Electronics firms that assemble circuit boards in medium runs need an inline pick-and-place machine. It takes surface-mount parts from tape, checks them and sets them on pasted boards between a loader and a reflow oven. Products change several times a week, so one operator must be able to reset it for a new board, teach positions while watching the head, and clear away spent tape. A stop must not drop held parts or let anything sink onto the board.

The maker builds 300 a year. It is a mid-sized machine builder with machining, sheet-metal, welding and assembly shops. It has regular suppliers of castings, forgings, extrusions, mouldings, stampings, springs, gears, circuit boards, coatings and automation components.

| Need | Target or limit |
|---|---|
| Boards, set by the line | 50 to 360 mm wide, up to 460 mm long, 0.6 to 2 mm thick, 1.5 kg; every nozzle reaches the whole board |
| Line interface | SMEMA; boards pass at 900 mm, adjustable ±20 mm; front edge fixed |
| Parts | 0402 chips to 20 g packages, up to 8 mm tall |
| Part types loaded | at least 40 when all come on 8 mm tape |
| Rate | 3,000 parts an hour |
| Placing accuracy | ±0.1 mm |
| Size with everything attached | 1,600 wide, 1,900 deep, 1,950 mm high |
| Mass | at most 1,350 kg |
| Supply | 200 V three-phase, 4 kVA; air at 0.5 MPa |
| Surroundings | indoors, 15 to 35 °C |
| Guarding | no reach to moving axes; opening the cover stops them |
| Works cost | at most €45,000 |

## Design

### What the rate and the board ask

The board should lie still, because parts in wet paste shift when shaken. I plan for 1 m/s and 10 m/s² in both horizontal axes.

One nozzle needs about 2 s for a part: pick, look, cross, place and return. That gives 1,800 an hour. Four nozzles share the long moves. One joint pick (0.3 s), the way to the camera (0.7), four looks (0.6), the way to the board (0.4), four placings with moves (1.95) and the return (0.5) make about 4.5 s, or 3,200 an hour without board and nozzle changes. The spindles therefore stand 40 mm apart, twice the 20 mm feeder pitch, so that four can pick at once.

### What moves, and what drives it

| Choice | Taken | Rejected, and why |
|---|---|---|
| Moving member | head on a gantry, board clamped | feeders on a carriage: 40 slots at 20 mm make 800 mm, which needs 1,600 mm to pass a fixed head, the whole width limit |
| Drive across the line | a ball screw on each side | one side screw: 46 kg × 10 m/s² × 0.56 m = 258 N·m of yaw, or 1.4 kN sideways on each of four guide blocks 90 mm apart |
| Thrust | rotary servos and screws | linear motors and scales: the cost limit |
| Height | a motor for each spindle | one common lift: parts of different heights could not be set down separately |

The gantry travels 750 mm across the line and 650 mm along it between buffers. Limit sensors take 18 mm from each end of the first and 8 mm from each end of the second.

### Torque for the long axes

Lead 20 gives 1 m/s at 3,000 rpm. Across the line, an estimated 46 kg asks 230 N of each screw, or 0.8 N·m at 90 % efficiency. Spinning up the 25 mm screw takes 0.9 N·m. The 750 W motor gives 2.4 N·m, which leaves 0.7 for its rotor, the coupling and friction.

Along the line, 11 kg asks 0.4 N·m and the 20 mm screw 0.3, against 1.3 from a 400 W motor. Each screw has an angular-contact pair at the motor and a floating bearing at the far end, so it can grow without buckling.

### Keeping the gantry square and quiet

The bed is a 32 mm plate of about 415 kg on a welded tube frame. Accelerating the gantry pushes with 460 N, which gives a 1,200 kg machine only 0.4 m/s².

Two iron bridges carry the size 25 rails over the conveyor. Their arches leave 28 mm over the belts. The rails lie against milled shoulders. Dowels sit in a hole and a slot, so small errors in pitch do not jam them.

The beam carries two size 15 rails 102 mm apart, with the screw between them. With its ribbed rear 38 mm ignored, the head's 108 N bends it 0.004 mm downward over 990 mm. Reckoned the same way, full acceleration across the line bends it by nearly 0.1 mm, so it must settle before a part is placed.

### Four spindles in 160 mm

A 50 W motor turns a 16 mm pinion on a rack: 0.16 N·m / 8 mm = 20 N, about 18 N after losses. A return spring lifts with 5 N at the top and 11 N at the bottom, against 2.5 N of weight. The spindle therefore rises without power and needs no brake. At the bottom the motor must hold 11 − 2.5 N, plus up to 2.8 N from the nozzle's cushion, which is 11.3 N.

A 30 W motor turns each spindle through a 3:1 belt, giving 0.28 N·m. A hollow ball spline carries rotation and vacuum past the 40 mm stroke.

The cup nozzle's 6.5 mm bore holds 33 mm² × 0.07 MPa = 2.3 N, against 0.2 N for a 20 g part and as much sideways at 10 m/s². Raised tips pass 11 mm over the shanks parked in the nozzle changer, which sets the tallest part.

### Holding any board with one set of pins

The front rail is fixed. The rear rail runs on two shafts and two self-locking screws, linked by a belt and turned by one handwheel. A bore 32 cylinder gives 804 mm² × 0.45 MPa = 362 N and lifts a pin table, which presses the board up against lips on the rails. The board's top is thus always at one height. Two nuts on the rod set the table for the board's thickness.

### Feeders, tape and operator

There are 32 slots in front and 16 behind. Dummies close those that have no feeder. Spent tape hangs through combs into wheeled bins. Keypad and monitors face the operator, and a pendant with a joystick serves for teaching.

### Materials and processes at 300 a year

| Pieces | Material | Process, and what it asks |
|---|---|---|
| Frame, bed | S235 | sawn and flame-cut, welded, stress-relieved; only then is the bed milled and drilled |
| Bridges | cast iron | sand-cast; draft, milled feet and rail seats |
| Beam | aluminium A356 | sand-cast; ribs open to the rear, rail face milled |
| Saddles, screw housings, head plates | aluminium 6061-T6 | milled from block, anodised |
| Feeder banks | S235 | slotted in one setting, ground, nickel-plated |
| Nozzles | tool steel O1 | turned, hardened, ground |
| Racks, pinions | steel C45 | racks milled, pinions hobbed |
| Covers | steel DC01, mostly 1.9 mm | laser-cut, large ones brushed by hand along the cut edges, bent, powder-coated; no dies to pay for |
| Hood | acrylic, 5 mm | laser-cut, bent hot |
| Pendant case | ABS | injection-moulded, one slide |

Guides, screws, motors, cylinders, ejectors, feeders, cameras and the controller are bought. Three small FR4 circuit boards are made to order.

### Power, air and the way to the head

The electrical units stand on one tray that slides in under the bed. Cables rise through lined openings. Those for beam and head pass one chain to the beam, and the head's pass a second. Stop buttons and hood switch act through a safety relay on two contactors and an air dump valve. The ejectors are fed from before that valve, so held parts stay up.

### Building and servicing

Frame and electrics come first, then table, conveyor, feeder banks and bridges. The beam, with its rails and screw, and the head are built on the bench and set on dowels. Covers follow, and the bins roll in last. Screws in the bridges' feet are tightened through 20 mm holes in their top flanges, before the rails cover some of them. Base panels and belt guard come off with a few screws.

### Check against the brief

| Target | Verdict |
|---|---|
| Board sizes | conveyor and support met, for 50 to 360 mm width and 0.6 to 2 mm thickness; reach met on nominal sizes only: nozzles and teaching camera share 650 − 16 − 60 − 112 = 462 mm along the line, and the stopper sets a 460 mm board within it, 0.5 to 1.5 mm from each end. The spread of the limit sensors' switching points must be worked out against that, and the sensors set further out if it takes more. Limit sensors 15 mm from the ends would leave only 448 mm; with the stopper 39 mm further right as well, the leftmost nozzle would end 45 mm short of the board's right end |
| Line interface | met: 880 to 940 mm on the feet for the 880 to 920 asked, front rail fixed, two SMEMA sockets |
| Parts | holding 20 g met, with 2.3 N; 8 mm height met, with 3 mm to spare over parked nozzles; picking 0402 to be tested |
| 40 part types | met: 48 slots |
| Reset by one operator | not shown; the nuts that set the table lie under the conveyor, some 600 mm behind the front, so a way to reach them must be worked out |
| 3,000 an hour | not shown; about 3,200 with joint picks, about 2,500 if each part is picked singly. Even with joint picks only, 3,000 parts take 750 × 4.45 s = 3,340 s, which leaves 260 s an hour for board and nozzle changes. These must be timed, and feeders set out for joint picks in more than four rounds of five |
| ±0.1 mm | to be tested; one encoder count is 20 / 8,192 = 0.0024 mm, but 10 K of screw warming takes the whole 0.1 mm, so how often the camera corrects it must be settled before release |
| Size | met: about 1,450 × 1,700 × 1,730 mm with pendant, bins, reels and feet raised 20 mm, within 1,600 × 1,900 × 1,950 mm |
| Mass | about 1,200 kg estimated, against 1,350; to be weighed |
| Supply | rated 200 V, 4 kVA, air set to 0.45 MPa; load to be tested |
| Temperature | to be tested |
| Guarding | the hood switch cuts the drives' power, stopping time to be tested; reach missed, as the front bay is open over and beside the feeders and the board passages need the neighbours to close them. Still to be worked out before release: a guard for the front bay that clears the head and lets feeders be lifted out over the sill, with a clear, switched door to the width handwheel, and guards that keep an arm in either passage short of the axes at every board width |
| Held parts, no sinking | provided for by air feed and springs; to be tested |
| Cost | not costed; pieces and shop hours still have to be priced; served by rotary servos, bent covers and bought units |

Other trade-offs and open points remain. Without linear scales, 10 K of screw warming moves the far end 0.1 mm (880 mm × 11.5 × 10⁻⁶ × 10), so positions must be corrected by camera. Not every nozzle reaches every feeder, and the teaching camera misses the leftmost slots, whose places follow from the reamed pitch. Brushing the large covers' cut edges by hand costs labour on every machine. The model lacks the guards for the front bay and board passages and the switched door to the handwheel.

design.py (build123d, millimetres) builds the pieces and their assembly, and ends with product, the parts list, where each made piece names the folder of its shop programs. Its other words: bodies: what moves as one, the first standing still; joins: how the copies of a body hold; joints: a tree, each at 0 in the pose drawn; stops: copies that meet at the end of a range; loops: pins that close a linkage; couples: gears, screws, belts and cables; springs: their two ends; cables: drawn only; order: each copy with the way it comes from, and how far; show: about six seconds of the product at work; yearly: how many are made in a year; spec: the ratings, loads, sizes and flows of such a product; drives: what moves each axis; tools: tool points with their payload. Part 1 of 5:

FILE: design.py
"""Inline gantry SMT pick-and-place machine with four spindles, and its waste-tape bins."""
import math
from contextlib import contextmanager
from itertools import pairwise
from types import SimpleNamespace

from build123d import *


UP, DOWN, LEFT, RIGHT, FORE, AFT = (0, 0, 1), (0, 0, -1), (-1, 0, 0), (1, 0, 0), (0, -1, 0), (0, 1, 0)
ORIGIN, BOTH, CUT = (0, 0, 0), (-1, 1), Mode.SUBTRACT


def grid(xs, ys, zs):
    """Every point of a pattern; each coordinate is one number or several."""
    xs, ys, zs = ([v] if isinstance(v, (int, float)) else v for v in (xs, ys, zs))
    return [(x, y, z) for x in xs for y in ys for z in zs]


def about(half, middle=0):
    return middle - half, middle + half


def row(count, pitch, middle=0):
    return [middle + pitch * (k - (count - 1) / 2) for k in range(count)]


def level(points, z):
    return [(p[0], p[1], z) for p in points]


# ---------------------------------------------------------------- Stock and standards
THIN, SHEET, STRAP = 1.21, 1.9, 4.76
PITCH = {3: 0.5, 4: 0.7, 5: 0.8, 6: 1, 8: 1.25, 10: 1.5, 20: 2.5}
CLEAR = {3: 3.4, 4: 4.5, 5: 5.5, 6: 6.6, 8: 9, 10: 11}
CAP_HEAD = {3: (5.5, 2.5), 4: (7, 3), 5: (8.5, 4), 6: (10, 5), 8: (13, 6), 10: (16, 8)}  # ISO 4762: head, key
BUTTON_KEY = {3: 2, 4: 2.5, 5: 3}  # ISO 7380
SINK = {3: 6.5, 4: 8, 5: 10, 6: 11, 8: 15}
NUT = {4: (7, 5), 5: (8, 6.2), 8: (13, 9.2), 20: (30, 18)}  # flats, height: ISO 10511, and M20 ISO 4032
CLINCH = {3: (4.2, 6.3, 1.5), 4: (5.4, 7.9, 2)}  # self-clinching nuts: hole, body, height
BEARING = {"625": (5, 16, 5), "6802": (15, 24, 5), "F6803": (17, 26, 5), "6900": (10, 22, 6),
           "6002": (15, 32, 9), "6004": (20, 42, 12), "7002": (15, 32, 9), "7004": (20, 42, 12)}
BEARING_FLANGE = (28, 1.1)  # of the F6803
THIN_NUT = {5: (7, 2.5, 0.5), 8: (13, 4, 1), 10: (16, 5, 1.25), 12: (15, 3, 1.5), 14: (19, 4, 1)}  # flats, height, pitch
LEAD_IN, PRESS = 0.5, 0.01  # pressed bearings: M7 seats, m5 journals
DOWEL = {4: 16, 8: 24}  # ISO 2338 lengths; each stands half out of the piece that it is pressed into
DOWEL_SLOT = (0.03, 0.5, 0.5)  # room of a dowel in its slot: across, each way along it, and over its end
PANEL_HOLE = 22.3  # IEC 60947-5-1 cut-out for 22 mm controls

# ---------------------------------------------------------------- Upper body
HALF, FRONT, REAR = 685, -625, 600
WAIST, SILL, KNEE, ROOF = 700, 752, 915, 1405
LEAN, CROWN = 10.5, 40  # the cheeks' slope, and the radius where they meet the roof
BROW = FRONT + (ROOF - KNEE) * math.tan(math.radians(LEAN))
BAY = (-515, 415)
X0 = sum(BAY) / 2  # middle of bay and gantry
SEAMS, GAP = (-360, 320), 0.75
Y0 = sum(SEAMS) / 2
INSIDE, CEILING = HALF - SHEET, ROOF - SHEET
SILL_BACK = -518
PASSAGE = (240, (840, 985))  # board passage: half length, heights
EDGE_BREAK = 0.3  # of the side covers, where hands reach through the board passage
POST, POST_R = (25.4, 50.8, 4.763), 7  # cover frame tube
POST_X, POST_FOOT = INSIDE - POST[0] / 2, 6.35
POST_SCREW_Z, POST_SCREW_Y, POST_FOOT_SCREWS = (860, 1300), 13, grid(0, about(42), 0)
EDGE_SCREW_Z = 716
CHEEK_SCREW_Y, SIDE_SCREW_Y, REAR_SCREW_Y = (-580, -420), about(280, Y0), (380, 560)
SILL_SCREW_X, ROOF_SCREW_X = row(3, 330, X0), row(4, 420)
REAR_OPENING_Z, WINDOW_Z, PANE = (985, 1320), (960, 1345), 5
WINDOW_SCREWS = grid(about(480, X0), REAR, (990, 1310))
REAR_STOP, DISK_DRIVE, AIR_UNIT = (600, REAR, 1000), (80, REAR, 850), (230, REAR, 880)
DISK, DISK_SCREWS = (51, 26, 150), grid(about(59), 0, about(16))  # half width, half height, depth
AIR_BODY, AIR_BOWL, AIR_UNIT_SCREWS = (25, 40), 120, grid(about(34), 0, 0)  # half width, axis off the cover; drop
SILL_COUPLING = (390, -585, SILL)
ROOF_RIB = (25.4, 3.175, 1240, -195)  # leg, wall, length, y

# Hood, in its own frame: origin on the hinge line, -y down the sloping top
HOOD_AXIS, HOOD_SLOPE, HOOD_OPEN = (X0, -390, ROOF + 4), 20, 50
HOOD_AT = Pos(HOOD_AXIS) * Rot(HOOD_SLOPE, 0, 0)
HOOD_HALF, HOOD_TOP, HOOD_FACE, HOOD_Z = 463, 160, 150, -4
HINGE_X, HINGE_HOLES, HINGE_LEAF = about(330), (15, 18), 2
STAY_X, RIB_X = 452, 461
CLINCH_SHANK = 0.9
STAY_TOP, STAY_FOOT = (-122, -30), (-425, 1210)
RIB_Y, RIB_TOP, RIB_SCREW_Y = (-144, -9), HOOD_Z - PANE, row(3, 54, -76)
STUD, STUD_PLAY, STUD_AT = 8, 0.5, (-60, -24)  # the stop stud, and its place in the slot of the shut hood's rib
HOOD_REST = (HOOD_AT * Pos(0, *STUD_AT)).position
HOOD_FACE_AT = Pos(0, -HOOD_TOP, HOOD_Z) * Rot(90 - LEAN - HOOD_SLOPE, 0, 0)
HOOD_SWITCH, HOOD_LEAD, HOOD_LEAD_HOLE = (-528, 1262), (-495, 1262), 8


def stay_line(opened):
    """From the foot of a gas spring to its eye on the hood."""
    eye = (HOOD_AT * Rot(-opened, 0, 0) * Pos(0, *STAY_TOP)).position
    return eye - Vector(X0, *STAY_FOOT)


STAY_SHUT, STAY_STROKE = stay_line(0).length, stay_line(HOOD_OPEN).length - stay_line(0).length

# Controls
KEYPAD_AT = Pos(549, FRONT, KNEE) * Rot(90 - LEAN, 0, 0) * Pos(0, 75, 0)
KEYPAD, KEYPAD_WINDOW, KEYPAD_SCREWS = (101, 42), (91, 36), grid(about(96), about(30), 0)
KEY, KEYS, LIT_KEYS = 15, grid(row(6, 20, 30), (24, 1), 0), grid((44, 80), -22, 0)
KEYPAD_STOP = (-66, 3, 0)
KEY_BOARD, KEY_BOARD_POSTS = ((-38, 90), (-34, 34)), [(-33, 28), (-33, -28), (70, 12.5), (62, -28)]
STANDOFF, LAMINATE = 10, 1.6
PENDANT, PENDANT_WALL, PENDANT_LEAD_HOLE = (55, 215, 34), 3, 12.3  # half width, height, depth
PENDANT_AT = Location(Plane((HALF, -535, 750), x_dir=AFT, z_dir=RIGHT))
PENDANT_BOSSES, PENDANT_STOP, PENDANT_STICK, PENDANT_KEYS = grid(about(43), (12, 203), 0), (-6, 176), (-16, 42), (0, 108)
HOLDER_SCREWS, PENDANT_OFF, PENDANT_LEAD, PENDANT_DRAFT = grid(about(30), (40, 120), 0), 6, (-18, 0, 17), 1
PENDANT_BOARD, PENDANT_BOARD_POSTS, PENDANT_BOARD_Z = (about(44), (62, 156)), grid(about(38), (68, 150), 0), STANDOFF - THIN
PENDANT_GATE, GATE_WELL = (0, PENDANT_KEYS[1] - 12), (7, 10, 0.8)  # the gate's vestige stays under the key mat: floor, mouth, depth
LEAD_SOCKET, STICK_SOCKET, STOP_SOCKET = (14, 70), (PENDANT_STICK[0], 70), (PENDANT_STOP[0], 148)
MONITORS, MONITOR_SCREWS = grid((-22, 304), -335, ROOF), grid(about(70), (65, 185), 0)
MONITOR_ROWS = [(0, 117, 78, 270), (100, 121, 46, 279), (120, 121, 46, 279), (150, 113, 54, 256), (290, 100, 112, 240)]  # y, half width, heights
SCREEN, MONITOR_LEAD_Y = (110, (86, 262)), 335
TOWER = (664, -458, ROOF)
TOWER_D, TOWER_TIERS, TOWER_LENS = 45, (137, 191, 245), 47

# ---------------------------------------------------------------- Base
BASE_HALF, BASE_DEPTH, BASE_Z, FASCIA_Z = 665, 598, (160, 595), (597, 698)
RETURN, RETURN_X, DOOR_SCREW_Z, FASCIA_SCREW_Z = 32, 648, (190, 378, 565), (620, 675)
LAMPS = grid(row(3, 47, 515), -BASE_DEPTH, 642)
SLOT_PITCH, FRONT_SLOTS, SLOTS_X = 20, 32, X0 + 10  # the front feeder slots
COMB_HALF, COMB_Z, COMB_REACH, COMB_SLOPE, COMB_NOTCH = 335, (604, 697), 48, 10, (10, 12)  # the notches lie 8 to 20 inside the bin's mouth
COMB_SCREWS = grid(row(3, 300, SLOTS_X), -BASE_DEPTH, 668)
REAR_WASTE = Pos(260, 0)  # seen from behind, the rear comb and bin stand so far right of the front ones
MAIN_SWITCH, MAINS_GLAND, AIR_INLET = grid((-500, -440, -295), -BASE_DEPTH, 648)
LINE_SOCKETS, LINE_SOCKET_HOLE, LINE_SOCKET_SCREWS = grid((-390, -340), -BASE_DEPTH, 648), 27, grid(about(14.3), 0, about(14.3))  # IPC-SMEMA-9851: CPC shell 17
FANS, FAN_SCREWS = grid((-480, -260), -BASE_DEPTH, 450), about(52.5)  # 120 mm fans
TUBE, TUBE_WALL, TUBE_R = 101.6, 6.35, 9
LEG_X, LEG_Y, LEG_Z, LEG_SCREW_Z = BASE_HALF - SHEET - TUBE / 2, 460, 140, (280, 560)
FOOT_PAD = (120, 25.4)
BED_TOP, BED = 732, 32
BED_UNDER = BED_TOP - BED
WAY = {"Large": (50, 28), "Small": (24, 24)}  # cable ways through the bed: half sizes
BED_WAYS = [(605, 527, "Large"), (600, -568, "Large"), (-545, -568, "Small"), (-289, -230, "Small"), (20, 368, "Small")]
LOOM_Z = row(5, 9, 566)
# Earth points: the supply's own screw and a second for the bonds, on the tray; bed, rear fascia and roof
TRAY_EARTH, BED_EARTH, FASCIA_EARTH, ROOF_EARTH = grid((490, 515), 130, 0), (651, 460, 0), (-570, -BASE_DEPTH, 648), (629, 250, ROOF)
TRAY_HALF, TRAY_Z, TRAY_SCREWS = 550, LEG_Z + TUBE, grid(about(480), about(LEG_Y, Y0), 0)
# Electrical units on the tray: half width, half depth, height, places
UNITS = {"Transformer": (130, 85, 220, [(330, 270)]), "Line filter": (30, 70, 60, [(120, 300)]),
         "Breaker": (27, 45, 75, [(30, 300)]), "Contactor": (28, 42, 90, [(-50, 300), (-120, 300)]),
         "Safety relay": (22.5, 50, 110, [(-190, 300)]), "Power supply": (50, 100, 95, [(-120, 40)]),
         "Servo amplifier": (38, 85, 170, grid((200, 300, 400), -20, 0)),
         "Head amplifier": (45, 85, 170, grid((260, 380), -290, 0)),
         "Card rack": (170, 120, 270, [(-270, -270)]), "Drive fuses": (40, 114, 70, [(60, -270)]),
         "Stepper driver": (20, 45, 75, [(40, 20)]), "Supply fuses": (40, 53, 70, [(110, 110)]),
         "Dump valve": (35, 30, 90, [(-440, 330)]), "Valve island": (30, 40, 60, [(-400, 100)])}

# Bin, in its own frame: origin on the floor under the middle of its front
BIN_AT = Pos(-22, -845, 0)
BIN_HALF, BIN_DEPTH, BIN_FLOOR, BIN_LIP, BIN_BACK, BIN_TOP = 386, 200, 78, 598, 642, 730
BIN_NOSE, BIN_LAND, BIN_SHEET, BIN_HANDLE, HANDLE_WALL = 628, 55, THIN, (19.05, 13, 617), 1.5
CASTORS, CASTOR_WHEEL, CASTOR_TRAIL = grid(about(356), about(74, BIN_DEPTH / 2), 0), 50, 12
CASTOR_STEM, SOLE = 16, (378, 20, STRAP)  # half length, half width, thickness
FOOT_THREAD = (45, 185)  # sets the transfer height from 880 to 940

# ---------------------------------------------------------------- Gantry
HEAD_X, HEAD_Y = -320, 0
X_TRAVEL, BEAM_TRAVEL = about(325, X0), (-260, 490)
SUPPORT_X, SUPPORT_HALF, SUPPORT_Y, SUPPORT_TOP = 535, 65, (-405, 585), 1000
ARCH, ARCH_TOP, FLANGE, RIM, WEB = (-250, 240), 928, 24, 14, 12
SUPPORT_FEET = [(end + arch) / 2 for end, arch in zip(SUPPORT_Y, ARCH)]  # their middles; a rib stands on the rear one
SUPPORT_SCREWS, SUPPORT_DOWELS, DRIVER_HOLE = grid(about(40), (-355, -305, 295, 535), 0), grid(0, (-330, 490), BED_TOP), 20
SUPPORT_SEAT = BED_TOP + FLANGE - 1
Y_RAIL_X, Y_SCREW_X, Y_BLOCKS = 495, 560, about(45)
Y_SHOULDER, X_SHOULDER = 3, 2  # heights of the milled edges that the guide rails are pushed against
Y_RAIL_MIDDLE = sum(BEAM_TRAVEL) / 2
Y_SENSORS = grid(585, (BEAM_TRAVEL[0] - 12, -222, BEAM_TRAVEL[1] + 12), SUPPORT_TOP)  # limit, home, limit: 18 past the last station, 18 before the buffer
Y_GUIDE = SimpleNamespace(rail=(23, 22), length=940, holes=row(16, 60), screw=6, bore=7, sink=9, block=(48, 84, 40), under=6, taps=(35, 35), tap=6, deep=8)
X_GUIDE = SimpleNamespace(rail=(15, 15), length=820, holes=row(14, 60), screw=4, bore=CLEAR[4], sink=6, block=(34, 61, 28), under=4, taps=(26, 26), tap=4, deep=5)
Z_GUIDE = SimpleNamespace(rail=(9, 6.5), length=79, holes=row(4, 20), screw=3, bore=CLEAR[3], sink=3.5, block=(20, 40, 10), under=2, taps=(15, 16), tap=3, deep=3)
Y_RAIL_EDGE = Y_RAIL_X + Y_GUIDE.rail[0] / 2 - SUPPORT_X
# Ball screw drives, each in its own frame: origin on the motor's face, +x along the screw, +z away from the seat
Y_DRIVE = SimpleNamespace(name="Y", flange=80, spigot=70, pcd=90, bolt=5, motor=120, shaft=(19, 35), coupling=(40, 15, 65), stub=15,
                          wall=12, length=104, fixed="7004", tail="6004", locknut=(32, 11), feet=grid((44, 68), about(30), 0), foot_screw=(8, 30),
                          cap=(32, 24, 5), screw=25, nut=(47, 74, 60, 6), tail_screw=(6, 80, 31), stroke=BEAM_TRAVEL[1] - BEAM_TRAVEL[0])
X_DRIVE = SimpleNamespace(name="X", flange=60, spigot=50, pcd=70, bolt=4, motor=100, shaft=(14, 30), coupling=(30, 13, 53), stub=12,
                          wall=10, length=82, fixed="7002", tail="6002", locknut=(25, 8), feet=grid((22, 50), about(23), 0), foot_screw=(5, 20),
                          cap=(26, 19, 4), screw=20, nut=(39, 62, 50, 5), tail_screw=(5, 60, 23), stroke=X_TRAVEL[1] - X_TRAVEL[0])
LEAD, CAP, BUFFER, NUT_HALF, NUT_SEAT, NUT_FLANGE, TAIL, MOTOR_EAR = 20, 10, 10, 50, 30, 12, 20, 8
CAP_PILOT, CAP_GAP = 2, 0.5  # the cap's spigot enters the bore, and its flange stays clear of the housing
for drive in (Y_DRIVE, X_DRIVE):
    drive.half = drive.flange / 2
    drive.floor = -drive.coupling[0] / 2 - 3
    drive.first = drive.length + CAP + BUFFER + NUT_HALF  # the nut's middle at the motor end
    drive.end = drive.first + drive.stroke + NUT_HALF + BUFFER  # the tail housing's face
    drive.tail_top = BEARING[drive.tail][1] / 2 + 6
    drive.dowels = grid(sum(p[0] for p in drive.feet) / len(drive.feet), about(drive.feet[-1][1]), -drive.half)
    drive.tail_dowels = grid(drive.end + TAIL / 2, about(13), -drive.half)
    drive.bolts = grid(0, about(drive.pcd / math.sqrt(8)), about(drive.pcd / math.sqrt(8)))
    drive.nut_holes = (about(drive.nut[2] / 2 * math.cos(math.radians(30))), about(drive.nut[2] / 4))
Y_MOTOR_Y, Y_SCREW_Z = BEAM_TRAVEL[0] - Y_DRIVE.first, SUPPORT_TOP + Y_DRIVE.half
SADDLE_X, SADDLE_HALF, SADDLE, SADDLE_SINK = (470, 519, 597), 72, 30, 10  # the step lies against the guide blocks' sides
BEAM_HALF, BEAM_FOOT, BEAM_DEPTH, BEAM_HEIGHT = 475, (540, 20), 90, 130
BEAM_Z = Y_SCREW_Z + SADDLE + BEAM_HEIGHT / 2
CHANNEL, BEAM_POCKET, BEAM_POCKETS = (34, 34), 38, row(13, 70)  # half height and depth; depth; middles
BEAM_SCREWS, BEAM_DOWELS = grid(495, about(34), 0) + grid(526, about(14), 0), grid((482, 528), 0, 0)  # doweled on the right, the master side
X_RAIL_Z, X_BLOCKS, X_SENSORS = about(51), about(50), (-347, -280, 347)  # limit, home, limit: 8 before the buffers
X_MOTOR_X, X_SCREW_Y = X_DRIVE.stroke / 2 + X_DRIVE.first, -BEAM_DEPTH / 2 + CHANNEL[1] - X_DRIVE.half
X_DRIVE_AT = Location(Plane((X_MOTOR_X, X_SCREW_Y, 0), x_dir=LEFT, z_dir=FORE))
NUT_BRACKET = (31, -25, CHANNEL[1] - X_DRIVE.half + X_GUIDE.block[2])  # half height, underside, face
NUT_BRACKET_SCREWS = (about(8, 10), about(24))
CHAIN, CHAIN_SCREWS = (58, 24, 70), grid(12, about(23), 0)  # end link of a cable chain: width, height, length
Y_CHAIN_X, Y_TRAY_Y, Y_TRAY_Z, Y_ARM_SCREWS = 600, (-400, 260), 945, grid((579, 591), 0, 0)
Y_TRAY_SCREWS = grid(about(18, Y_CHAIN_X), (Y_TRAY_Y[0] - 20, Y_TRAY_Y[1] + 20), 0)
X_CHAIN_Y, X_TRAY_SCREWS, BEAM_EARTH = 52, grid(row(4, 280), 25, 0), (440, -5, BEAM_HEIGHT / 2)

# ---------------------------------------------------------------- Head: origin on the floor under the middle of the spindles
SPINDLES, STROKE, TIP_Z = row(4, 40), 40, 939  # at the end of the stroke the tips are 1 under the belts' top
PLATE_Y, PLATE, PLATE_HALF, PLATE_Z = 60, 12, 92, (1022, 1350)
PLATE_BACK, HEAD_EARTH = PLATE_Y + PLATE, (72, PLATE_Y + PLATE / 2, PLATE_Z[1])
CARRIAGE_HALF, CARRIAGE_SINKS = 74, (4.4, 6)
HEAD_TO_BEAM = PLATE_BACK + PLATE + X_GUIDE.block[2] + BEAM_DEPTH / 2
BEAM_Y = HEAD_Y + HEAD_TO_BEAM
HEAD_SCREWS, HEAD_DOWELS = (about(84), about(28, BEAM_Z)), (about(84), BEAM_Z)
BLOCK_Z, BLOCK_FRONT, BLOCK_END = (1022, 1062), -21, 130
BLOCK_SCREWS, BLOCK_DOWELS = (about(84), (1031, 1052)), (about(40), 1042)
INDEX_Z, CAMERA_X, LENS = 1050, 112, 16
R_MOTOR_Y, R_FLOOR, R_POCKET, R_BOLTS = 38.3, 5, 15, grid(about(14), 0, 0)  # the centres of a 152 belt
R_TURN, R_TAKE_UP = Rot(0, 0, 45), 1  # the motors stand cornerwise, screws beside the belt, and slide so far each way
RACES_Z = (BLOCK_Z[0] - BEARING_FLANGE[1], BLOCK_Z[1] + BEARING_FLANGE[1])
SLEEVE_Z, SLEEVE_FLANGE, SLEEVE_BORE, SPLINE, SPLINE_NUT = (RACES_Z[0] - 16, RACES_Z[1] + 3), 19.6, 6.4, 6, (12, 36)
BELT_GUARD, BELT_GUARD_SCREWS = (86, 56, 1001), grid(about(40), BLOCK_FRONT, 1030)  # half width, back, underside
PINION_GUARD, PINION_GUARD_SCREW_Z = (27.5, (1193, 1303)), (1205, 1290)  # front, heights
PULLEY_SCREW, TIMING_BELT, R_TEETH = 12, (0.7, (1.5, 7.5)), (54, 18)  # GT2, 6 wide, 3 to 1
PULLEY_SCREW_Z = SLEEVE_Z[0] + PULLEY_SCREW
ARM_Z, ARM_X, SLIDER_TOP, SLIDER = (1150, 1162), (-12, 16), 1239, 7.5
Z_FACE = PLATE_Y - Z_GUIDE.block[2]
Z_RAIL_Z, Z_BLOCK_Z, Z_MOTOR_Z, Z_SENSOR_Z, Z_BOLTS = 1170, 1190, 1250, 1290, [(-16, 16), (16, -16)]
Z_STOPS = about(STROKE / 2 + Z_GUIDE.block[1] / 2 + 4, Z_RAIL_Z)
MODULE, PINION_TEETH, PINION_LENGTH, PINION_SCREW, BACKLASH = 0.5, 32, 18, 14, 0.04
Z_SHAFT = 8
PINION_R = MODULE * PINION_TEETH / 2
RACK, RACK_Z, RACK_GAPS, RACK_SCREW_Z = 7.938, (1213, 1299), range(-4, 30), (1219, 1233)
RACK_X = PINION_R - MODULE + RACK / 2
COLLAR = (8.4, 5.02, 10)  # spring seat: outside, bore, length
SPRING = (8.4, 0.7, 36, 116)  # outside, wire, coils, free length: 5 to 11 N against 2.5 N of weight
SWIVEL_SCREWS = grid(0, about(13), 0)
NOZZLE_DISC, NOZZLE_SHANK, NOZZLE_GROOVE = (14, 14, 16), (4.97, 25), (3.8, 18.4, 20)  # across, and heights over the tip
NOZZLE_WAY, NOZZLE_NECK = 1.6, (4.5, 6)  # air way; across, and the length of the cone under it
CHIP_TIP, FINE_TIP = (0.8, 6, 1.6, 3), (0.4, 4, 0.8, 1)  # bore, its length, outside, its length
NOZZLE_CUP = (8, 6.5, 2)  # outside, bore, depth: 2.3 N at 70 kPa
# The sprung holder and its stem, in their own frame: origin on the nozzle's disc
HOLDER, HOLDER_Z, CUSHION = (10, 5, 27), TIP_Z + NOZZLE_DISC[2], 2  # outside, bore, length; sprung travel
STEM, STEM_Z, STEM_THREAD, FILTER = (4.97, 3), (12, 36, 48), 8, (4.2, 4.5)  # journal, bore; end, shoulder, top
CROSS_PIN, PIN_SLOT = (2, 16), 2.04  # across, height
CUSHION_SPRING = (6.5, 0.5, 7, 13.6)  # outside, wire, coils, free length: 1.9 to 2.8 N on the part
BALL, BALL_Z, GARTER = 2.5, 3.6, (8.2, 1.5)  # the O-ring round the balls: root of its groove, cord
BALL_R = NOZZLE_GROOVE[0] / 2 + BALL / math.sqrt(2) - (NOZZLE_GROOVE[2] - NOZZLE_DISC[2] - BALL_Z)  # on the groove's 45 degree flank
SPLINE_Z, SPLINE_END = (HOLDER_Z + STEM_Z[2], ARM_Z[1] - BEARING["625"][2] - COLLAR[2]), 6
PORT_SEAL = (4, 1, 0.8)  # O-ring bore and cord, depth of its recess
MANIFOLD_Z, MANIFOLD, MANIFOLD_SCREW_X, EJECTOR_SCREW = 1322, (20, 34), about(82), 12
HEAD_BOARD, HEAD_BOARD_Z, HEAD_BOARD_POSTS = (55, 24), 1325, grid(about(50), about(19), 0)
HOME_SOCKETS, EJECTOR_SOCKETS, LIGHT_SOCKET = row(8, 10.5), row(4, 18, -8), (41, -7)
HEAD_BOARD_X, JUNCTION_X, JUNCTION_SCREWS, CHAIN_ARM_SCREWS = -35, 57, about(27), about(8)

# ---------------------------------------------------------------- Conveyor, table and feeder banks
TRANSFER, BOARD = 900, (330, 250, 1.6)
BOARD_LEFT = -254  # left edge of a board at the stopper; from here nozzles and teaching camera all cover 460
WIDTHS, FIXED_Y = (50, 360), -200
MOVING_Y = FIXED_Y + BOARD[1] + 0.5
RAIL, RAIL_HALF, RAIL_Z = 9.53, 680, (850, 904)
FLARE = (3, 14, 10)  # IPC-SMEMA-9851 lead-in at each end of a rail: wide, long, deep
BELT, BELT_WHEEL, BELT_X, TAKE_UP = (3.5, 1), 50, 650, 6  # an idler slides so far each way
BELT_Z = TRANSFER - BELT[1] - BELT_WHEEL / 2
WHEEL_RIM, WHEEL_HUB, WHEEL_FACE, IDLER_END, WHEEL_SCREW, HEX = 51.2, 20, (0.4, 4.2, 5, 12), 8, 8.5, 9.525  # rims stay in the board's free 5 mm edge
HUB, HUB_SHOULDER, CIRCLIP_GROOVE = 9, 17.5, (14.3, 1.1)  # DIN 471 15 x 1
LEDGE, LEDGE_SCREW_X = (4.8, 12.7, 1240), row(6, 230)
LIP, LIP_RAMP, LIP_SCREW_X = (12.5, 500), (14, 15), row(3, 220, X0)  # the ramp's length and angle
CLAMP_X, CLAMP_Z, CLAMP_STROKE, PUSHER = BOARD_LEFT + 65, 890, 5, (60, 3)  # half length; how far it rests behind the rail's face
PUSHER_SHEET, PUSHER_TOP, PUSHER_NOTCH = 2.66, RAIL_Z[1] - 0.2, 3.4  # it meets the board's edge on the belt, and even the thinnest board's at the lips
CLAMP_BODY, CLAMP_PLATE, CLAMP_PORTS = (18, 7.5, 22), (10, (27.5, 32.5)), (6, 16)
CLAMP_SCREWS, PUSHER_SCREWS = grid(about(14), 0, 0), grid(about(4), 0, CLAMP_PLATE[1][1])
CLAMP_AT = Location(Plane((CLAMP_X, RAIL, CLAMP_Z), x_dir=RIGHT, z_dir=AFT))
WIDTH_X, WIDTH_Z, GUIDE_Z, STAND, WIDTH_SLIDER = (-438, 371), 838, 800, 20, 30
STAND_HALF, STAND_TOP, STAND_FOOT, STAND_SCREWS, RAIL_SCREWS = 25, 893, (45, 15), about(36), (about(15), 878)
FRONT_STAND_Y = FIXED_Y - RAIL
REAR_STAND_Y = FIXED_Y + WIDTHS[1] + 0.5 + RAIL + WIDTH_SLIDER
WHEEL_STAND_Y, HANDWHEEL_Y, HANDWHEEL = -401, -425, 100  # rim and handle pass the bay wall by 25, ISO 13854
LINK_Y, LINK_TEETH = REAR_STAND_Y + STAND + 2, 40
JOCKEY, JOCKEY_SCREWS = (62, 15), grid(about(8), -22, 0)  # from the right pulley; how far it lifts the link belt, which takes up 2
BELT_MOTOR_Y, BELT_BRACKET_SCREWS = -252, grid(about(16), -22, 0)
HEX_Y, NEMA_17 = (-230, 185), about(15.5)
ANGLE, ANGLE_TOP, ANGLE_X, ANGLE_SCREW_X = (31.75, 15.875, 3.175), 866, (-600, 600), row(4, 360)
STOPPER, STOPPER_NOSE, STOPPER_BUFFER = (16, 6, 18), 14, (14, 8)  # bore, rod, body; thread; the ring that the board runs against: across, high
SENSOR_Y, BOARD_SENSOR_X, STOPPER_X, STOPPER_STROKE = -180, (-580, BOARD_LEFT + 25, 580), BOARD_LEFT - STOPPER_BUFFER[0] / 2 - 0.5, 25
STOPPER_LENGTH, STOPPER_TIP = 58, 40
TABLE, TABLE_TOP, TABLE_LIFT = (230, 170, 6.35), 764, 60  # the cylinder's whole stroke; 25 of finger room stay over the bed and under the rail
TABLE_X = BOARD_LEFT + TABLE[0]  # under the longest board, as it lies at the stopper
TABLE_HOLES = grid(row(11, 40), [FIXED_Y + 40, *row(8, 40)], 0)  # the front row lies under the narrowest board
TABLE_POSTS = grid(about(180), about(120), 0)
TABLE_ROD = about(11, TABLE_TOP - TABLE[2] / 2 - BED_UNDER)  # the rod's end, M10 x 1.25 to ISO 4395, on which two nuts set the table's height
PINS, PIN = grid((-200, -120, 0, 80), (-140, -60, 20), 0), (9.525, 6, 3, 12)  # bar, spigot, tip, taper
PIN_HEIGHT = RAIL_Z[1] - BOARD[2] - TABLE_TOP - TABLE_LIFT  # the pins lift the board to the lips; the nuts take up its thickness
CYLINDER_SCREWS, CYLINDER_HEIGHT = grid(about(16.25), about(16.25), 0), 104  # ISO 21287, bore 32
CYLINDER_PORTS, PISTON = (-12, -92), (-89, -79)
# A feeder bank in its own frame: origin on the bed under the middle of its bar, -y toward the operator
BANK, BANK_Y, BANK_SLOT, BANK_REBATE = 19, (-215, 9), (10, 3, -40), (10, 9)  # the feeders' clamps hook into the rebate
BAR, BANK_POST, PICK_Y = 15.875, (15.875, 110), -40
BAR_Z = BANK + BANK_POST[1]
STATIONS, VALVE_BAR, VALVE_BAR_SCREWS, AIR_PORT = 16, 30, grid(about(120), 0, 0), (6, 15)  # a valve bar: its valves, height; a port's bore and height
VALVE_INLET = (15, 20, (9, 21))  # half width, and where hose and cable enter
FRONT_BANK = SimpleNamespace(name="Front", slots=FRONT_SLOTS, bar=440, tray=240, at=Pos(SLOTS_X, -267, BED_TOP))
REAR_BANK = SimpleNamespace(name="Rear", slots=16, bar=180, tray=-120, at=Pos(-220, 251, BED_TOP) * Rot(0, 0, 180))
for bank in (FRONT_BANK, REAR_BANK):
    bank.half = SLOT_PITCH * (bank.slots + 2) / 2
    bank.posts = about(bank.half - 11)
    bank.screws = grid(bank.posts, (-190, -40), 0)
    bank.valves = grid(row(bank.slots // STATIONS, STATIONS * SLOT_PITCH), 0, BANK)
FEEDERS, REEL_AT, FEEDER_TOP = row(4, 40, -50), (-480, 40), TRANSFER - BED_TOP + 1.5
TUNNEL = (165, 176, -101)  # half width, height, inner end: no gap round a full bank is over 8, ISO 13857
REJECT, REJECT_SCREWS = (40, 38, 22), about(20)
PART_CAMERA, PART_CAMERA_SCREWS = (20, 291, BED_TOP), grid(about(25), about(42), 0)
CHANGER_AT, CHANGER, CHANGER_POSTS = Pos(200, 291, BED_TOP), (138, 20, 79), about(129)
CHANGER_SLOTS, STRIPPER_SCREWS = row(12, 20), grid(CHANGER_POSTS, about(14), 0)
CHANGER_POCKET, NEST = (16, 3, 12), (14.3, 1)  # across, deep, slide; the seat of a parked nozzle's disc


# ================================================================ Features
HOLES = []  # the hole table of the piece last built: what is drilled, tapped, reamed or bored


def block(x, y, z, mode=Mode.ADD):
    with Locations((min(x), min(y), min(z))):
        Box(*(abs(b - a) for a, b in (x, y, z)), align=Align.MIN, mode=mode)


def facing(way, points):
    return [Location(Plane(tuple(p), z_dir=way)) for p in points]


def rods(d, way, points, length, mode=Mode.ADD):
    with Locations(*facing(way, points)):
        Cylinder(d / 2, length, align=(Align.CENTER, Align.CENTER, Align.MIN), mode=mode)


def outline(corners):
    """A sketch through corners (u, v) or (u, v, radius)."""
    if sum(a[0] * b[1] - b[0] * a[1] for a, b in pairwise([*corners, corners[0]])) < 0:
        corners = corners[::-1]
    with BuildSketch(mode=Mode.PRIVATE) as sketch:
        Polygon(*[c[:2] for c in corners], align=None)
        for u, v, *radius in corners:
            if any(radius):
                fillet(sketch.vertices().sort_by_distance((u, v, 0))[0], radius[0])
    return sketch.sketch


def rect(u, v, r=0):
    return [(u[0], v[0], r), (u[1], v[0], r), (u[1], v[1], r), (u[0], v[1], r)]


def hexagon(flats):
    return [(flats / math.sqrt(3) * math.cos(k * math.pi / 3), flats / math.sqrt(3) * math.sin(k * math.pi / 3)) for k in range(6)]


def octagon(half, cut):
    a = half - cut
    return [(half, -a), (half, a), (a, half), (-a, half), (-half, a), (-half, -a), (-a, -half), (a, -half)]


def prism(axis, corners, span, mode=Mode.ADD, at=(ORIGIN,), draft=0):
    """Extrudes an outline from span[0] to span[1]. Along x it is drawn in y, z; along y in x, z; along z in x, y."""
    plane, way = {"x": (Plane.YZ, Vector(RIGHT)), "y": (Plane.XZ, Vector(AFT)), "z": (Plane.XY, Vector(UP))}[axis]
    face = (Pos(way * span[0]) * plane.location * outline(corners)).face()
    amount = (span[1] - span[0]) * plane.z_dir.dot(way)
    solid = extrude(face if amount > 0 else -face, abs(amount), taper=draft, mode=Mode.PRIVATE)
    with Locations(*at):
        add(solid, mode=mode)


def turned(profile, way=UP, points=(ORIGIN,), mode=Mode.ADD):
    """Revolves a half section, given as (diameter, height) corners."""
    solid = revolve(Plane.XZ * outline([(c[0] / 2, *c[1:]) for c in profile]), Axis.Z, mode=Mode.PRIVATE)
    with Locations(*facing(way, points)):
        add(solid, mode=mode)


def faces_of_strip(points, t, radii=None):
    """Both faces of bent sheet whose metal lies to the left of the points; the inside radii are one thickness unless given."""
    ways = [(Vector(b) - Vector(a)).normalized() for a, b in pairwise(points)]
    near, far = [], []
    for point, before, after, r in zip(points, [ways[0], *ways], [*ways, ways[-1]], [0, *(radii or [t] * (len(points) - 2)), 0]):
        mitre = Vector(UP).cross(before + after) * (t / (1 + before.dot(after)))
        outer, inner = (r + t, r) if r else (0, 0)
        turns_left = before.cross(after).Z > 0
        near.append((*point, outer if turns_left else inner))
        far.append((point[0] + mitre.X, point[1] + mitre.Y, inner if turns_left else outer))
    return near, far


def strip(points, t, radii=None):
    near, far = faces_of_strip(points, t, radii)
    return near + far[::-1]


def hole(kind, d, way, points, depth, profile, **more):
    HOLES.extend(dict(kind=kind, d=d, at=tuple(p), way=way, depth=depth, **more) for p in points)
    turned([(0, 0), *profile], way, points, CUT)


def drill_point(d):
    return d / 2 / math.tan(math.radians(59))


def drilled(d, way, points, depth, blind=False):
    hole("drill", d, way, points, depth, [(d, 0), (d, depth), (0, depth + blind * drill_point(d))], blind=blind)


def tapped(m, way, points, depth, blind=False, pitch=None):
    """A blind thread is drilled three pitches deeper."""
    pitch = pitch or PITCH[m]
    core, deep = round(m - pitch + 0.01, 1), depth + 3 * pitch
    floor = [(core, depth), (core, deep), (0, deep + drill_point(core))] if blind else [(0, depth)]
    hole("tap", m, way, points, depth, [(m, 0), (m, depth), *floor], blind=blind, pitch=pitch, core=core)


def reamed(d, way, points, depth, blind=False):
    core = round(d - 0.2, 1) if d <= 13 else round(d - 0.5, 1)
    floor = [(d, depth + 1), (0, depth + 1 + drill_point(core))] if blind else [(d, depth), (0, depth)]
    hole("ream", d, way, points, depth, [(d + 2 * LEAD_IN, 0), (d, LEAD_IN), *floor], blind=blind, core=core)


def bored(d, way, points, depth, blind=False):
    hole("bore", d, way, points, depth, [(d + 2 * LEAD_IN, 0), (d, LEAD_IN), (d, depth), (0, depth)], blind=blind)


def recessed(d, way, points, depth):
    hole("sink", d, way, points, depth, [(d, 0), (d, depth), (0, depth)], blind=True)


def slotted(d, way, points, depth, reach):
    """A milled slot through a level floor, reach longer than a hole each way along y."""
    HOLES.extend(dict(kind="slot", d=d, at=tuple(p), way=way, depth=depth, reach=reach) for p in points)
    with BuildSketch(mode=Mode.PRIVATE) as slot:
        SlotCenterToCenter(2 * reach, d, rotation=90)
    solid = extrude(slot.sketch, depth, dir=way, mode=Mode.PRIVATE)
    with Locations(*points):
        add(solid, mode=CUT)


def dowel_holes(d, way, points, tight=False):
    reamed(d - PRESS * tight, way, points, DOWEL[d] / 2, blind=True)


def dowel_slot(d, way, first, second, through=None):
    """Takes the second dowel of a pair and points at the first, so that both go in whatever their distance strays."""
    across, reach, spare = DOWEL_SLOT
    depth, plane = through or DOWEL[d] / 2 + spare, Plane(second, x_dir=Vector(first) - Vector(second), z_dir=way)
    HOLES.append(dict(kind="dowel slot", d=d + across, at=second, way=way, depth=depth, blind=not through,
                      reach=reach + LEAD_IN, ends=moved(plane.location, grid(about(reach), 0, 0))))
    for width, deep, taper in ((d + across, depth, 0), (d + across + 2 * LEAD_IN, LEAD_IN, 45)):
        with BuildSketch(plane, mode=Mode.PRIVATE) as slot:
            SlotCenterToCenter(2 * reach, width)
        extrude(slot.sketch, deep, taper=taper, mode=CUT)


def dowel_seats(d, way, pair, through=None):
    """A reamed hole and a slot, in the piece that is set onto two dowels."""
    reamed(d, way, pair[:1], through or DOWEL[d] / 2, blind=not through)
    dowel_slot(d, way, *pair, through)


def counterbored(m, way, points, depth, sink):
    drilled(CLEAR[m], way, points, depth)
    recessed(SINK[m], way, points, sink)


def take_up_slot(x, z, turn=0):
    """For an idler's M5 axle, through a plate that lies against y = 0."""
    with BuildSketch(Plane.XZ, mode=Mode.PRIVATE) as slot:
        with Locations((x, z)):
            SlotCenterToCenter(2 * TAKE_UP, CLEAR[5], rotation=turn)
    extrude(slot.sketch, RAIL, both=True, mode=CUT)


def nut_holes(m, way, points):
    """For self-clinching nuts, which are pressed in from the far side."""
    rods(CLINCH[m][0], way, moved(Pos(Vector(way) * -0.5), points), SHEET + 1, CUT)


def box_tube(axis, w, h, wall, r, span):
    prism(axis, rect(about(w / 2), about(h / 2), r), span)
    prism(axis, rect(about(w / 2 - wall), about(h / 2 - wall), r - wall), span, CUT)


def moved(place, points):
    return [tuple((place * Pos(*p)).position) for p in points]


def pointing(place, way):
    return tuple(round(v, 6) for v in (place * Pos(*way)).position - place.position)


def pulley_d(teeth):
    """Outside diameter of a GT2 pulley."""
    return 2 * teeth / math.pi - 0.508


def y_drive_at(side):
    return Location(Plane((side * Y_SCREW_X, Y_MOTOR_Y, Y_SCREW_Z), x_dir=AFT, z_dir=UP))


TURN = Rot(0, 0, 180)
STANDS = ([Pos(x, FRONT_STAND_Y, 0) * TURN for x in WIDTH_X] + [Pos(x, REAR_STAND_Y, 0) for x in WIDTH_X]
          + [Pos(WIDTH_X[0], WHEEL_STAND_Y, 0) * TURN])
POSTS = [[Pos(0, y, 0) * Rot(0, 0, turn) * Pos(POST_X, 0, 0) for turn in (0, 180)] for y in SEAMS]
JOCKEY_AT = Pos(WIDTH_X[1] - JOCKEY[0], LINK_Y + 1)
JOCKEY_Z = WIDTH_Z - pulley_d(LINK_TEETH) / 2 - TIMING_BELT[0] - BEARING["625"][1] / 2 + JOCKEY[1]
Y_CHAIN_FIXED = Pos(Y_CHAIN_X, Y_RAIL_MIDDLE + 30, Y_TRAY_Z) * Rot(0, 0, -90)
Y_CHAIN_MOVING = Pos(Y_CHAIN_X - X0, 12, STRAP) * Rot(0, 0, -90)
X_CHAIN_FIXED = Pos(30, X_CHAIN_Y, SHEET) * TURN
X_CHAIN_MOVING = Pos(12, HEAD_TO_BEAM + X_CHAIN_Y, 0) * Rot(0, 180, 0)


# ================================================================ Frame
def make_frame_leg():
    with BuildPart() as leg:
        box_tube("z", TUBE, TUBE, TUBE_WALL, TUBE_R, (LEG_Z, BED_UNDER))
        tapped(4, LEFT, grid(TUBE / 2, 0, LEG_SCREW_Z), TUBE_WALL)
    return leg.part


def frame_rail(half, screws=()):
    with BuildPart() as rail:
        box_tube("x", TUBE, TUBE, TUBE_WALL, TUBE_R, about(half - TUBE / 2))
        drilled(5, UP, [(0, 0, -TUBE / 2)], TUBE_WALL)  # vent for welding
        if screws:
            tapped(6, DOWN, grid(screws, 0, TUBE / 2), TUBE_WALL)
    return rail.part


def make_long_rail():
    return frame_rail(LEG_X, sorted({p[0] for p in TRAY_SCREWS}))


def make_cross_rail():
    return frame_rail(LEG_Y)


def make_foot_pad():
    with BuildPart() as pad:
        prism("z", rect(about(FOOT_PAD[0] / 2), about(FOOT_PAD[0] / 2), 12), (0, FOOT_PAD[1]))
        tapped(20, DOWN, [(0, 0, FOOT_PAD[1])], FOOT_PAD[1])
    return pad.part


def make_bed():
    supports, dowels = ([p for x in about(SUPPORT_X, X0) for p in moved(Pos(x, 0), points)] for points in (SUPPORT_SCREWS, SUPPORT_DOWELS))
    sixes = [p for place in STANDS for p in moved(place, grid(STAND_SCREWS, STAND / 2, 0))]
    sixes += [p for pair in POSTS for place in pair for p in moved(place, POST_FOOT_SCREWS)]
    sixes += moved(FRONT_BANK.at, FRONT_BANK.screws) + moved(REAR_BANK.at, REAR_BANK.screws) + moved(CHANGER_AT, grid(CHANGER_POSTS, 0, 0))
    fives = moved(Pos(PART_CAMERA), PART_CAMERA_SCREWS) + Y_TRAY_SCREWS + [BED_EARTH]
    fives += moved(Pos(BELT_X, BELT_MOTOR_Y), BELT_BRACKET_SCREWS) + moved(JOCKEY_AT, JOCKEY_SCREWS)
    with BuildPart() as bed:
        prism("z", rect(about(INSIDE), (FRONT + SHEET, REAR - SHEET), 8), (BED_UNDER, BED_TOP))
        for x, y, size in BED_WAYS:
            prism("z", rect(about(WAY[size][0], x), about(WAY[size][1], y), 8), (BED_UNDER, BED_TOP), CUT)
        for m, points, depth in ((10, supports, 19), (6, sixes, 15), (5, fives, 14)):
            tapped(m, DOWN, level(points, BED_TOP), depth, blind=True)
        reamed(21, DOWN, moved(Pos(TABLE_X, 0, BED_TOP), TABLE_POSTS), BED)  # LM12UU
        drilled(CLEAR[6], DOWN, moved(Pos(TABLE_X, 0, BED_TOP), CYLINDER_SCREWS), BED)
        drilled(14, DOWN, level([(TABLE_X, 0), SILL_COUPLING], BED_TOP), BED)
        dowel_holes(8, DOWN, dowels, tight=True)
        for side in BOTH:
            tapped(4, (-side, 0, 0), grid(side * INSIDE, CHEEK_SCREW_Y + SIDE_SCREW_Y + REAR_SCREW_Y, EDGE_SCREW_Z), 9, blind=True)
        tapped(4, AFT, grid(SILL_SCREW_X, FRONT + SHEET, EDGE_SCREW_Z), 9, blind=True)
        tapped(4, FORE, grid(SILL_SCREW_X, REAR - SHEET, EDGE_SCREW_Z), 9, blind=True)
    return bed.part


def unit_screws(name):
    """Through the two feet of an electrical unit; wide units have four."""
    w, d = UNITS[name][:2]
    return grid(about(w - 20) if w > 100 else 0, about(d + 8), 0)


def make_electrics_tray():
    with BuildPart() as tray:
        prism("y", strip([(-TRAY_HALF, 35), (-TRAY_HALF, 0), (TRAY_HALF, 0), (TRAY_HALF, 35)], STRAP), about(LEG_Y + 30, Y0))
        rods(CLEAR[6], UP, TRAY_SCREWS, STRAP, CUT)
        tapped(4, DOWN, level(TRAY_EARTH, STRAP), STRAP)
        tapped(4, DOWN, [p for name, unit in UNITS.items() for at in unit[3] for p in moved(Pos(*at[:2], STRAP), unit_screws(name))], STRAP)
    return tray.part


# ================================================================ Base cabinet, about the middle of the base
def return_nuts():
    return [(4, (0, -end, 0), grid(RETURN_X, end * (BASE_DEPTH - SHEET), DOOR_SCREW_Z + FASCIA_SCREW_Z)) for end in BOTH]


def make_base_side():
    y = BASE_DEPTH - SHEET
    with BuildPart() as side:
        prism("z", strip([(BASE_HALF - RETURN, -y), (BASE_HALF, -y), (BASE_HALF, y), (BASE_HALF - RETURN, y)], SHEET), (BASE_Z[0], FASCIA_Z[1]))
        rods(CLEAR[4], LEFT, grid(BASE_HALF, about(LEG_Y), LEG_SCREW_Z), SHEET, CUT)
        for nuts in return_nuts():
            nut_holes(*nuts)
    return side.part


def base_panel(heights, screw_heights, foot=18):
    """A panel across the base, flanged above and below between the returns of the sides."""
    low, high = heights
    y = -BASE_DEPTH
    prism("x", strip([(y + 18, high), (y, high), (y, low), (y + foot, low)], SHEET), about(BASE_HALF - RETURN - 2))
    block(about(BASE_HALF), (y, y + SHEET), (low + 2 * SHEET, high - 2 * SHEET))
    rods(CLEAR[4], AFT, grid(about(RETURN_X), y, screw_heights), SHEET, CUT)


DOOR_FOOT = BASE_DEPTH - LEG_Y - TUBE / 2 - 3  # closes the cabinet's floor up to the frame


def vent_slots(points, length):
    prism("y", rect(about(length / 2), about(3), 2), (0, SHEET), CUT, at=points)


def make_front_fascia():
    with BuildPart() as fascia:
        base_panel(FASCIA_Z, FASCIA_SCREW_Z)
        rods(PANEL_HOLE, AFT, LAMPS, SHEET, CUT)
        nut_holes(4, AFT, COMB_SCREWS)
    return fascia.part


def line_socket_screws():
    return [p for at in LINE_SOCKETS for p in moved(Pos(at), LINE_SOCKET_SCREWS)]


def rear_fascia_nuts():
    return [(4, AFT, moved(REAR_WASTE, COMB_SCREWS)), (3, AFT, line_socket_screws())]


def make_rear_fascia():
    with BuildPart() as fascia:
        base_panel(FASCIA_Z, FASCIA_SCREW_Z)
        rods(PANEL_HOLE, AFT, [MAIN_SWITCH, MAINS_GLAND, AIR_INLET], SHEET, CUT)
        rods(LINE_SOCKET_HOLE, AFT, LINE_SOCKETS, SHEET, CUT)
        rods(4, AFT, [FASCIA_EARTH], SHEET, CUT)
        for nuts in rear_fascia_nuts():
            nut_holes(*nuts)
    return fascia.part


def make_front_panel():
    with BuildPart() as panel:
        base_panel(BASE_Z, DOOR_SCREW_Z, DOOR_FOOT)
        vent_slots(grid(row(3, 160, X0), -BASE_DEPTH, row(6, 14, 320)), 130)  # air inlet behind the bin
    return panel.part


def make_rear_panel():
    with BuildPart() as panel:
        base_panel(BASE_Z, DOOR_SCREW_Z, DOOR_FOOT)
        for fan in FANS:
            vent_slots(moved(Pos(fan), grid(0, 0, row(9, 11))), 88)
            rods(CLEAR[4], AFT, moved(Pos(fan), grid(FAN_SCREWS, 0, FAN_SCREWS)), SHEET, CUT)
    return panel.part


def make_tape_comb():
    """Reaches over the bin's back, so that the spent tape of each feeder slot hangs through a notch into the bin."""
    y, (low, high), (wide, deep) = -BASE_DEPTH, COMB_Z, COMB_NOTCH
    tip = (y - COMB_REACH, high - COMB_REACH * math.tan(math.radians(COMB_SLOPE)))
    with BuildPart() as comb:
        prism("x", strip([(y, low), (y, high), tip], SHEET), about(COMB_HALF, SLOTS_X))
        prism("z", rect(about(wide / 2), (-1, deep)), (-SHEET - 1, 1), CUT, at=[Pos(x, *tip) * Rot(COMB_SLOPE, 0, 0) for x in row(FRONT_SLOTS, SLOT_PITCH, SLOTS_X)])
        rods(CLEAR[4], FORE, COMB_SCREWS, SHEET, CUT)
    return comb.part


# ================================================================ Upper covers
CHEEK_LINE = faces_of_strip([(SEAMS[0] - GAP, ROOF), (BROW, ROOF), (FRONT, KNEE), (FRONT, WAIST)], SHEET, [CROWN - SHEET, SHEET])
REAR_LINE = faces_of_strip([(REAR, WAIST), (REAR, ROOF), (SEAMS[1] + GAP, ROOF)], SHEET, [CROWN - SHEET])


def make_cover_post():
    with BuildPart() as post:
        box_tube("z", *POST, POST_R, (BED_TOP + POST_FOOT, CEILING - POST[0]))
        tapped(4, LEFT, grid(POST[0] / 2, about(POST_SCREW_Y), POST_SCREW_Z), POST[2])
    return post.part


def make_post_foot():
    with BuildPart() as foot:
        prism("z", rect(about(POST[0] / 2), about(54), 3), (0, POST_FOOT))
        rods(7, UP, [*POST_FOOT_SCREWS, ORIGIN], POST_FOOT, CUT)
    return foot.part

def make_cover_bar():
    with BuildPart() as bar:
        box_tube("x", POST[1], POST[0], POST[2], POST_R, about(INSIDE))
        tapped(4, DOWN, grid(ROOF_SCREW_X, POST_SCREW_Y, POST[0] / 2), POST[2])
        tapped(4, DOWN, moved(Pos(0, -SEAMS[0], POST[0] / 2), hinge_screws()), POST[2])
    return bar.part


def hinge_screws():
    return [p for x in HINGE_X for p in grid(about(HINGE_HOLES[0], X0 + x), HOOD_AXIS[1] + HINGE_HOLES[1], 0)]


def make_left_cheek():
    with BuildPart() as cheek:
        prism("x", CHEEK_LINE[0] + CHEEK_LINE[1][::-1], (-HALF, BAY[0]))
    return cheek.part


def make_right_cheek():
    with BuildPart() as cheek:
        prism("x", CHEEK_LINE[0] + CHEEK_LINE[1][::-1], (BAY[1], HALF))
        prism("z", rect(about(KEYPAD_WINDOW[0]), about(KEYPAD_WINDOW[1]), 2), (-5, 5), CUT, at=[KEYPAD_AT])
        nut_holes(3, pointing(KEYPAD_AT, DOWN), moved(KEYPAD_AT, KEYPAD_SCREWS))
        rods(PANEL_HOLE, DOWN, [TOWER], SHEET, CUT)
    return cheek.part


def cheek_wall(with_holder):
    with BuildPart() as wall:
        prism("x", CHEEK_LINE[1] + [(SEAMS[0] - GAP, WAIST)], (0, SHEET))
        rods(CLEAR[4], RIGHT, grid(0, CHEEK_SCREW_Y, EDGE_SCREW_Z) + grid(0, SEAMS[0] - POST_SCREW_Y, POST_SCREW_Z), SHEET, CUT)
        if with_holder:
            nut_holes(4, LEFT, moved(Pos(-INSIDE, 0) * PENDANT_AT, HOLDER_SCREWS))
    return wall.part


def make_left_cheek_wall():
    return cheek_wall(False)


def make_right_cheek_wall():
    return cheek_wall(True)


def bay_wall_nuts(x, way):
    """For the gas spring's foot, the stop stud and the hood switch."""
    return [(4, way, [(x, *STAY_FOOT)]), (3, way, [(x, HOOD_REST.Y, HOOD_REST.Z), *grid(x, HOOD_SWITCH[0], about(11, HOOD_SWITCH[1]))])]


def make_bay_wall():
    edge, notch = SEAMS[0] - GAP, (SEAMS[0] - POST[1] / 2 - 1, CEILING - POST[0] - 1)
    with BuildPart() as wall:
        prism("x", [(notch[0], CEILING), *CHEEK_LINE[1][1:3], (FRONT + SHEET, BED_TOP), (edge, BED_TOP), (edge, notch[1]), notch], (0, SHEET))
        rods(HOOD_LEAD_HOLE, RIGHT, [(0, *HOOD_LEAD)], SHEET, CUT)  # the hood switch's lead
        for nuts in bay_wall_nuts(0, RIGHT):
            nut_holes(*nuts)
    return wall.part


def make_sill():
    with BuildPart() as sill:
        prism("x", strip([(SILL_BACK, BED_TOP), (SILL_BACK, SILL), (FRONT, SILL), (FRONT, WAIST)], SHEET), (BAY[0] + GAP, BAY[1] - GAP))
        rods(CLEAR[4], AFT, grid(SILL_SCREW_X, FRONT, EDGE_SCREW_Z), SHEET, CUT)
        rods(PANEL_HOLE, DOWN, [SILL_COUPLING], SHEET, CUT)
    return sill.part


def side_cover_screws():
    return grid(HALF, [y - Y0 for y in SIDE_SCREW_Y], EDGE_SCREW_Z) + grid(HALF, about(SEAMS[1] - Y0 - POST_SCREW_Y), POST_SCREW_Z)


def make_side_cover():
    with BuildPart() as cover:
        prism("x", rect(about(SEAMS[1] - Y0 - GAP), (WAIST, ROOF), 1), (INSIDE, HALF))
        prism("x", rect(about(PASSAGE[0]), PASSAGE[1], 10), (INSIDE, HALF), CUT)
        rods(CLEAR[4], LEFT, side_cover_screws(), SHEET, CUT)
    return cover.part


def roof_screws():
    return grid(ROOF_SCREW_X, (SEAMS[0] + POST_SCREW_Y, SEAMS[1] - POST_SCREW_Y), ROOF)


def monitor_screws():
    return [p for at in MONITORS for p in moved(Pos(at), MONITOR_SCREWS)]


def make_roof():
    x, inner = INSIDE - 0.5, (SEAMS[0] + 30, SEAMS[1] - 30)
    with BuildPart() as roof:
        prism("y", strip([(x, ROOF - 25), (x, ROOF), (-x, ROOF), (-x, ROOF - 25)], SHEET), inner)
        block(about(x - 2 * SHEET), (SEAMS[0] + GAP, SEAMS[1] - GAP), (CEILING, ROOF))
        block((BAY[0] + GAP, BAY[1] - GAP), (HOOD_AXIS[1] + 4, SEAMS[0] + GAP), (CEILING, ROOF))
        rods(CLEAR[4], DOWN, roof_screws() + level(hinge_screws(), ROOF), SHEET, CUT)
        rods(PANEL_HOLE, DOWN, moved(Pos(0, MONITOR_LEAD_Y), MONITORS), SHEET, CUT)  # monitor leads
        nut_holes(4, DOWN, monitor_screws())
        rods(4, DOWN, [ROOF_EARTH], SHEET, CUT)
    return roof.part


def make_roof_rib():
    leg, wall, length, _ = ROOF_RIB
    with BuildPart() as rib:
        prism("x", [(0, 0), (leg, 0), (leg, wall), (wall, wall), (wall, leg), (0, leg)], about(length / 2))
    return rib.part


def rear_cover_nuts():
    return 4, FORE, WINDOW_SCREWS + moved(Pos(DISK_DRIVE), DISK_SCREWS) + moved(Pos(AIR_UNIT), AIR_UNIT_SCREWS)


def make_rear_cover():
    (half, height, _), sheet = TUNNEL, (REAR - SHEET, REAR)
    with BuildPart() as cover:
        prism("x", REAR_LINE[0] + REAR_LINE[1][::-1], about(HALF))
        prism("y", rect(BAY, REAR_OPENING_Z, 10), sheet, CUT)
        prism("y", rect(about(half, REAR_BANK.at.position.X), (BED_TOP, BED_TOP + height), SHEET), sheet, CUT)
        prism("y", rect(about(DISK[0] + 0.5, DISK_DRIVE[0]), about(DISK[1] + 0.5, DISK_DRIVE[2]), 1), sheet, CUT)
        rods(CLEAR[4], FORE, grid(SILL_SCREW_X, REAR, EDGE_SCREW_Z), SHEET, CUT)
        rods(PANEL_HOLE, FORE, [REAR_STOP], SHEET, CUT)
        nut_holes(*rear_cover_nuts())
    return cover.part


def make_feeder_tunnel():
    """Shuts in the rear feeders from the cover up to the nozzles' reach; drawn in the bank's frame."""
    half, height, end = TUNNEL
    mouth = REAR_BANK.at.position.Y - REAR + SHEET
    with BuildPart() as tunnel:
        prism("y", strip([(-half, 1), (-half, height), (half, height), (half, 1)], SHEET), (mouth, end))
        block(about(half + SHEET), (BANK_Y[0] - 2, end), (0, BANK + 2), CUT)
    return tunnel.part


def make_rear_wall():
    with BuildPart() as wall:
        prism("x", REAR_LINE[1] + [(SEAMS[1] + GAP, WAIST)], (0, SHEET))
        rods(CLEAR[4], RIGHT, grid(0, REAR_SCREW_Y, EDGE_SCREW_Z) + grid(0, SEAMS[1] + POST_SCREW_Y, POST_SCREW_Z), SHEET, CUT)
    return wall.part


def make_rear_window():
    with BuildPart() as window:
        prism("y", rect(about(495, X0), WINDOW_Z, 10), (REAR, REAR + PANE))
        rods(5, AFT, WINDOW_SCREWS, PANE, CUT)
    return window.part


def leaf_screws():
    return [p for x in HINGE_X for p in grid(about(HINGE_HOLES[0], x), -HINGE_HOLES[1], HOOD_Z)]


def rib_screws(side):
    return grid(side * (RIB_X - 20), RIB_SCREW_Y, HOOD_Z)


def rib_nuts(side):
    return [(4, DOWN, level(rib_screws(side), RIB_TOP)), (4, (side, 0, 0), [(side * (RIB_X - SHEET), *STAY_TOP)])]


def make_hood():
    _, *edge = moved(HOOD_FACE_AT, [(0, -HOOD_FACE, 0)])[0]
    with BuildPart() as hood:
        prism("x", strip([(-4, HOOD_Z), (-HOOD_TOP, HOOD_Z), tuple(edge)], PANE, [10]), about(HOOD_HALF))
        rods(5, DOWN, leaf_screws() + rib_screws(-1) + rib_screws(1), PANE, CUT)
    return hood.part


def hood_rib(side):
    """Stiffens one end of the hood and takes its gas spring; the ends of its slot are the hood's two stops."""
    x, (front, back), stud = side * RIB_X, RIB_Y, Vector(STUD_AT)
    shut, spare = math.degrees(math.atan2(stud.Y, stud.X)), math.degrees(STUD_PLAY / stud.length)
    with BuildPart() as rib:
        prism("y", strip([(x, RIB_TOP - 8), (x, RIB_TOP), (x - side * 30, RIB_TOP)][::side], SHEET), RIB_Y)
        prism("x", [(back, RIB_TOP - 6), (front, RIB_TOP - 6), (front, -42, 6), (-40, -76, 10), (back, -76, 6)], (x, x - side * SHEET))
        with BuildSketch(Plane.YZ.offset(x)):
            with BuildLine(mode=Mode.PRIVATE):
                track = CenterArc((0, 0), stud.length, shut + spare, HOOD_OPEN - 2 * spare)
            SlotArc(track, STUD + 2 * STUD_PLAY)
        extrude(amount=SHEET, both=True, mode=CUT)
        for nuts in rib_nuts(side):
            nut_holes(*nuts)
    return rib.part


def make_left_hood_rib():
    return hood_rib(-1)


def make_right_hood_rib():
    return hood_rib(1)
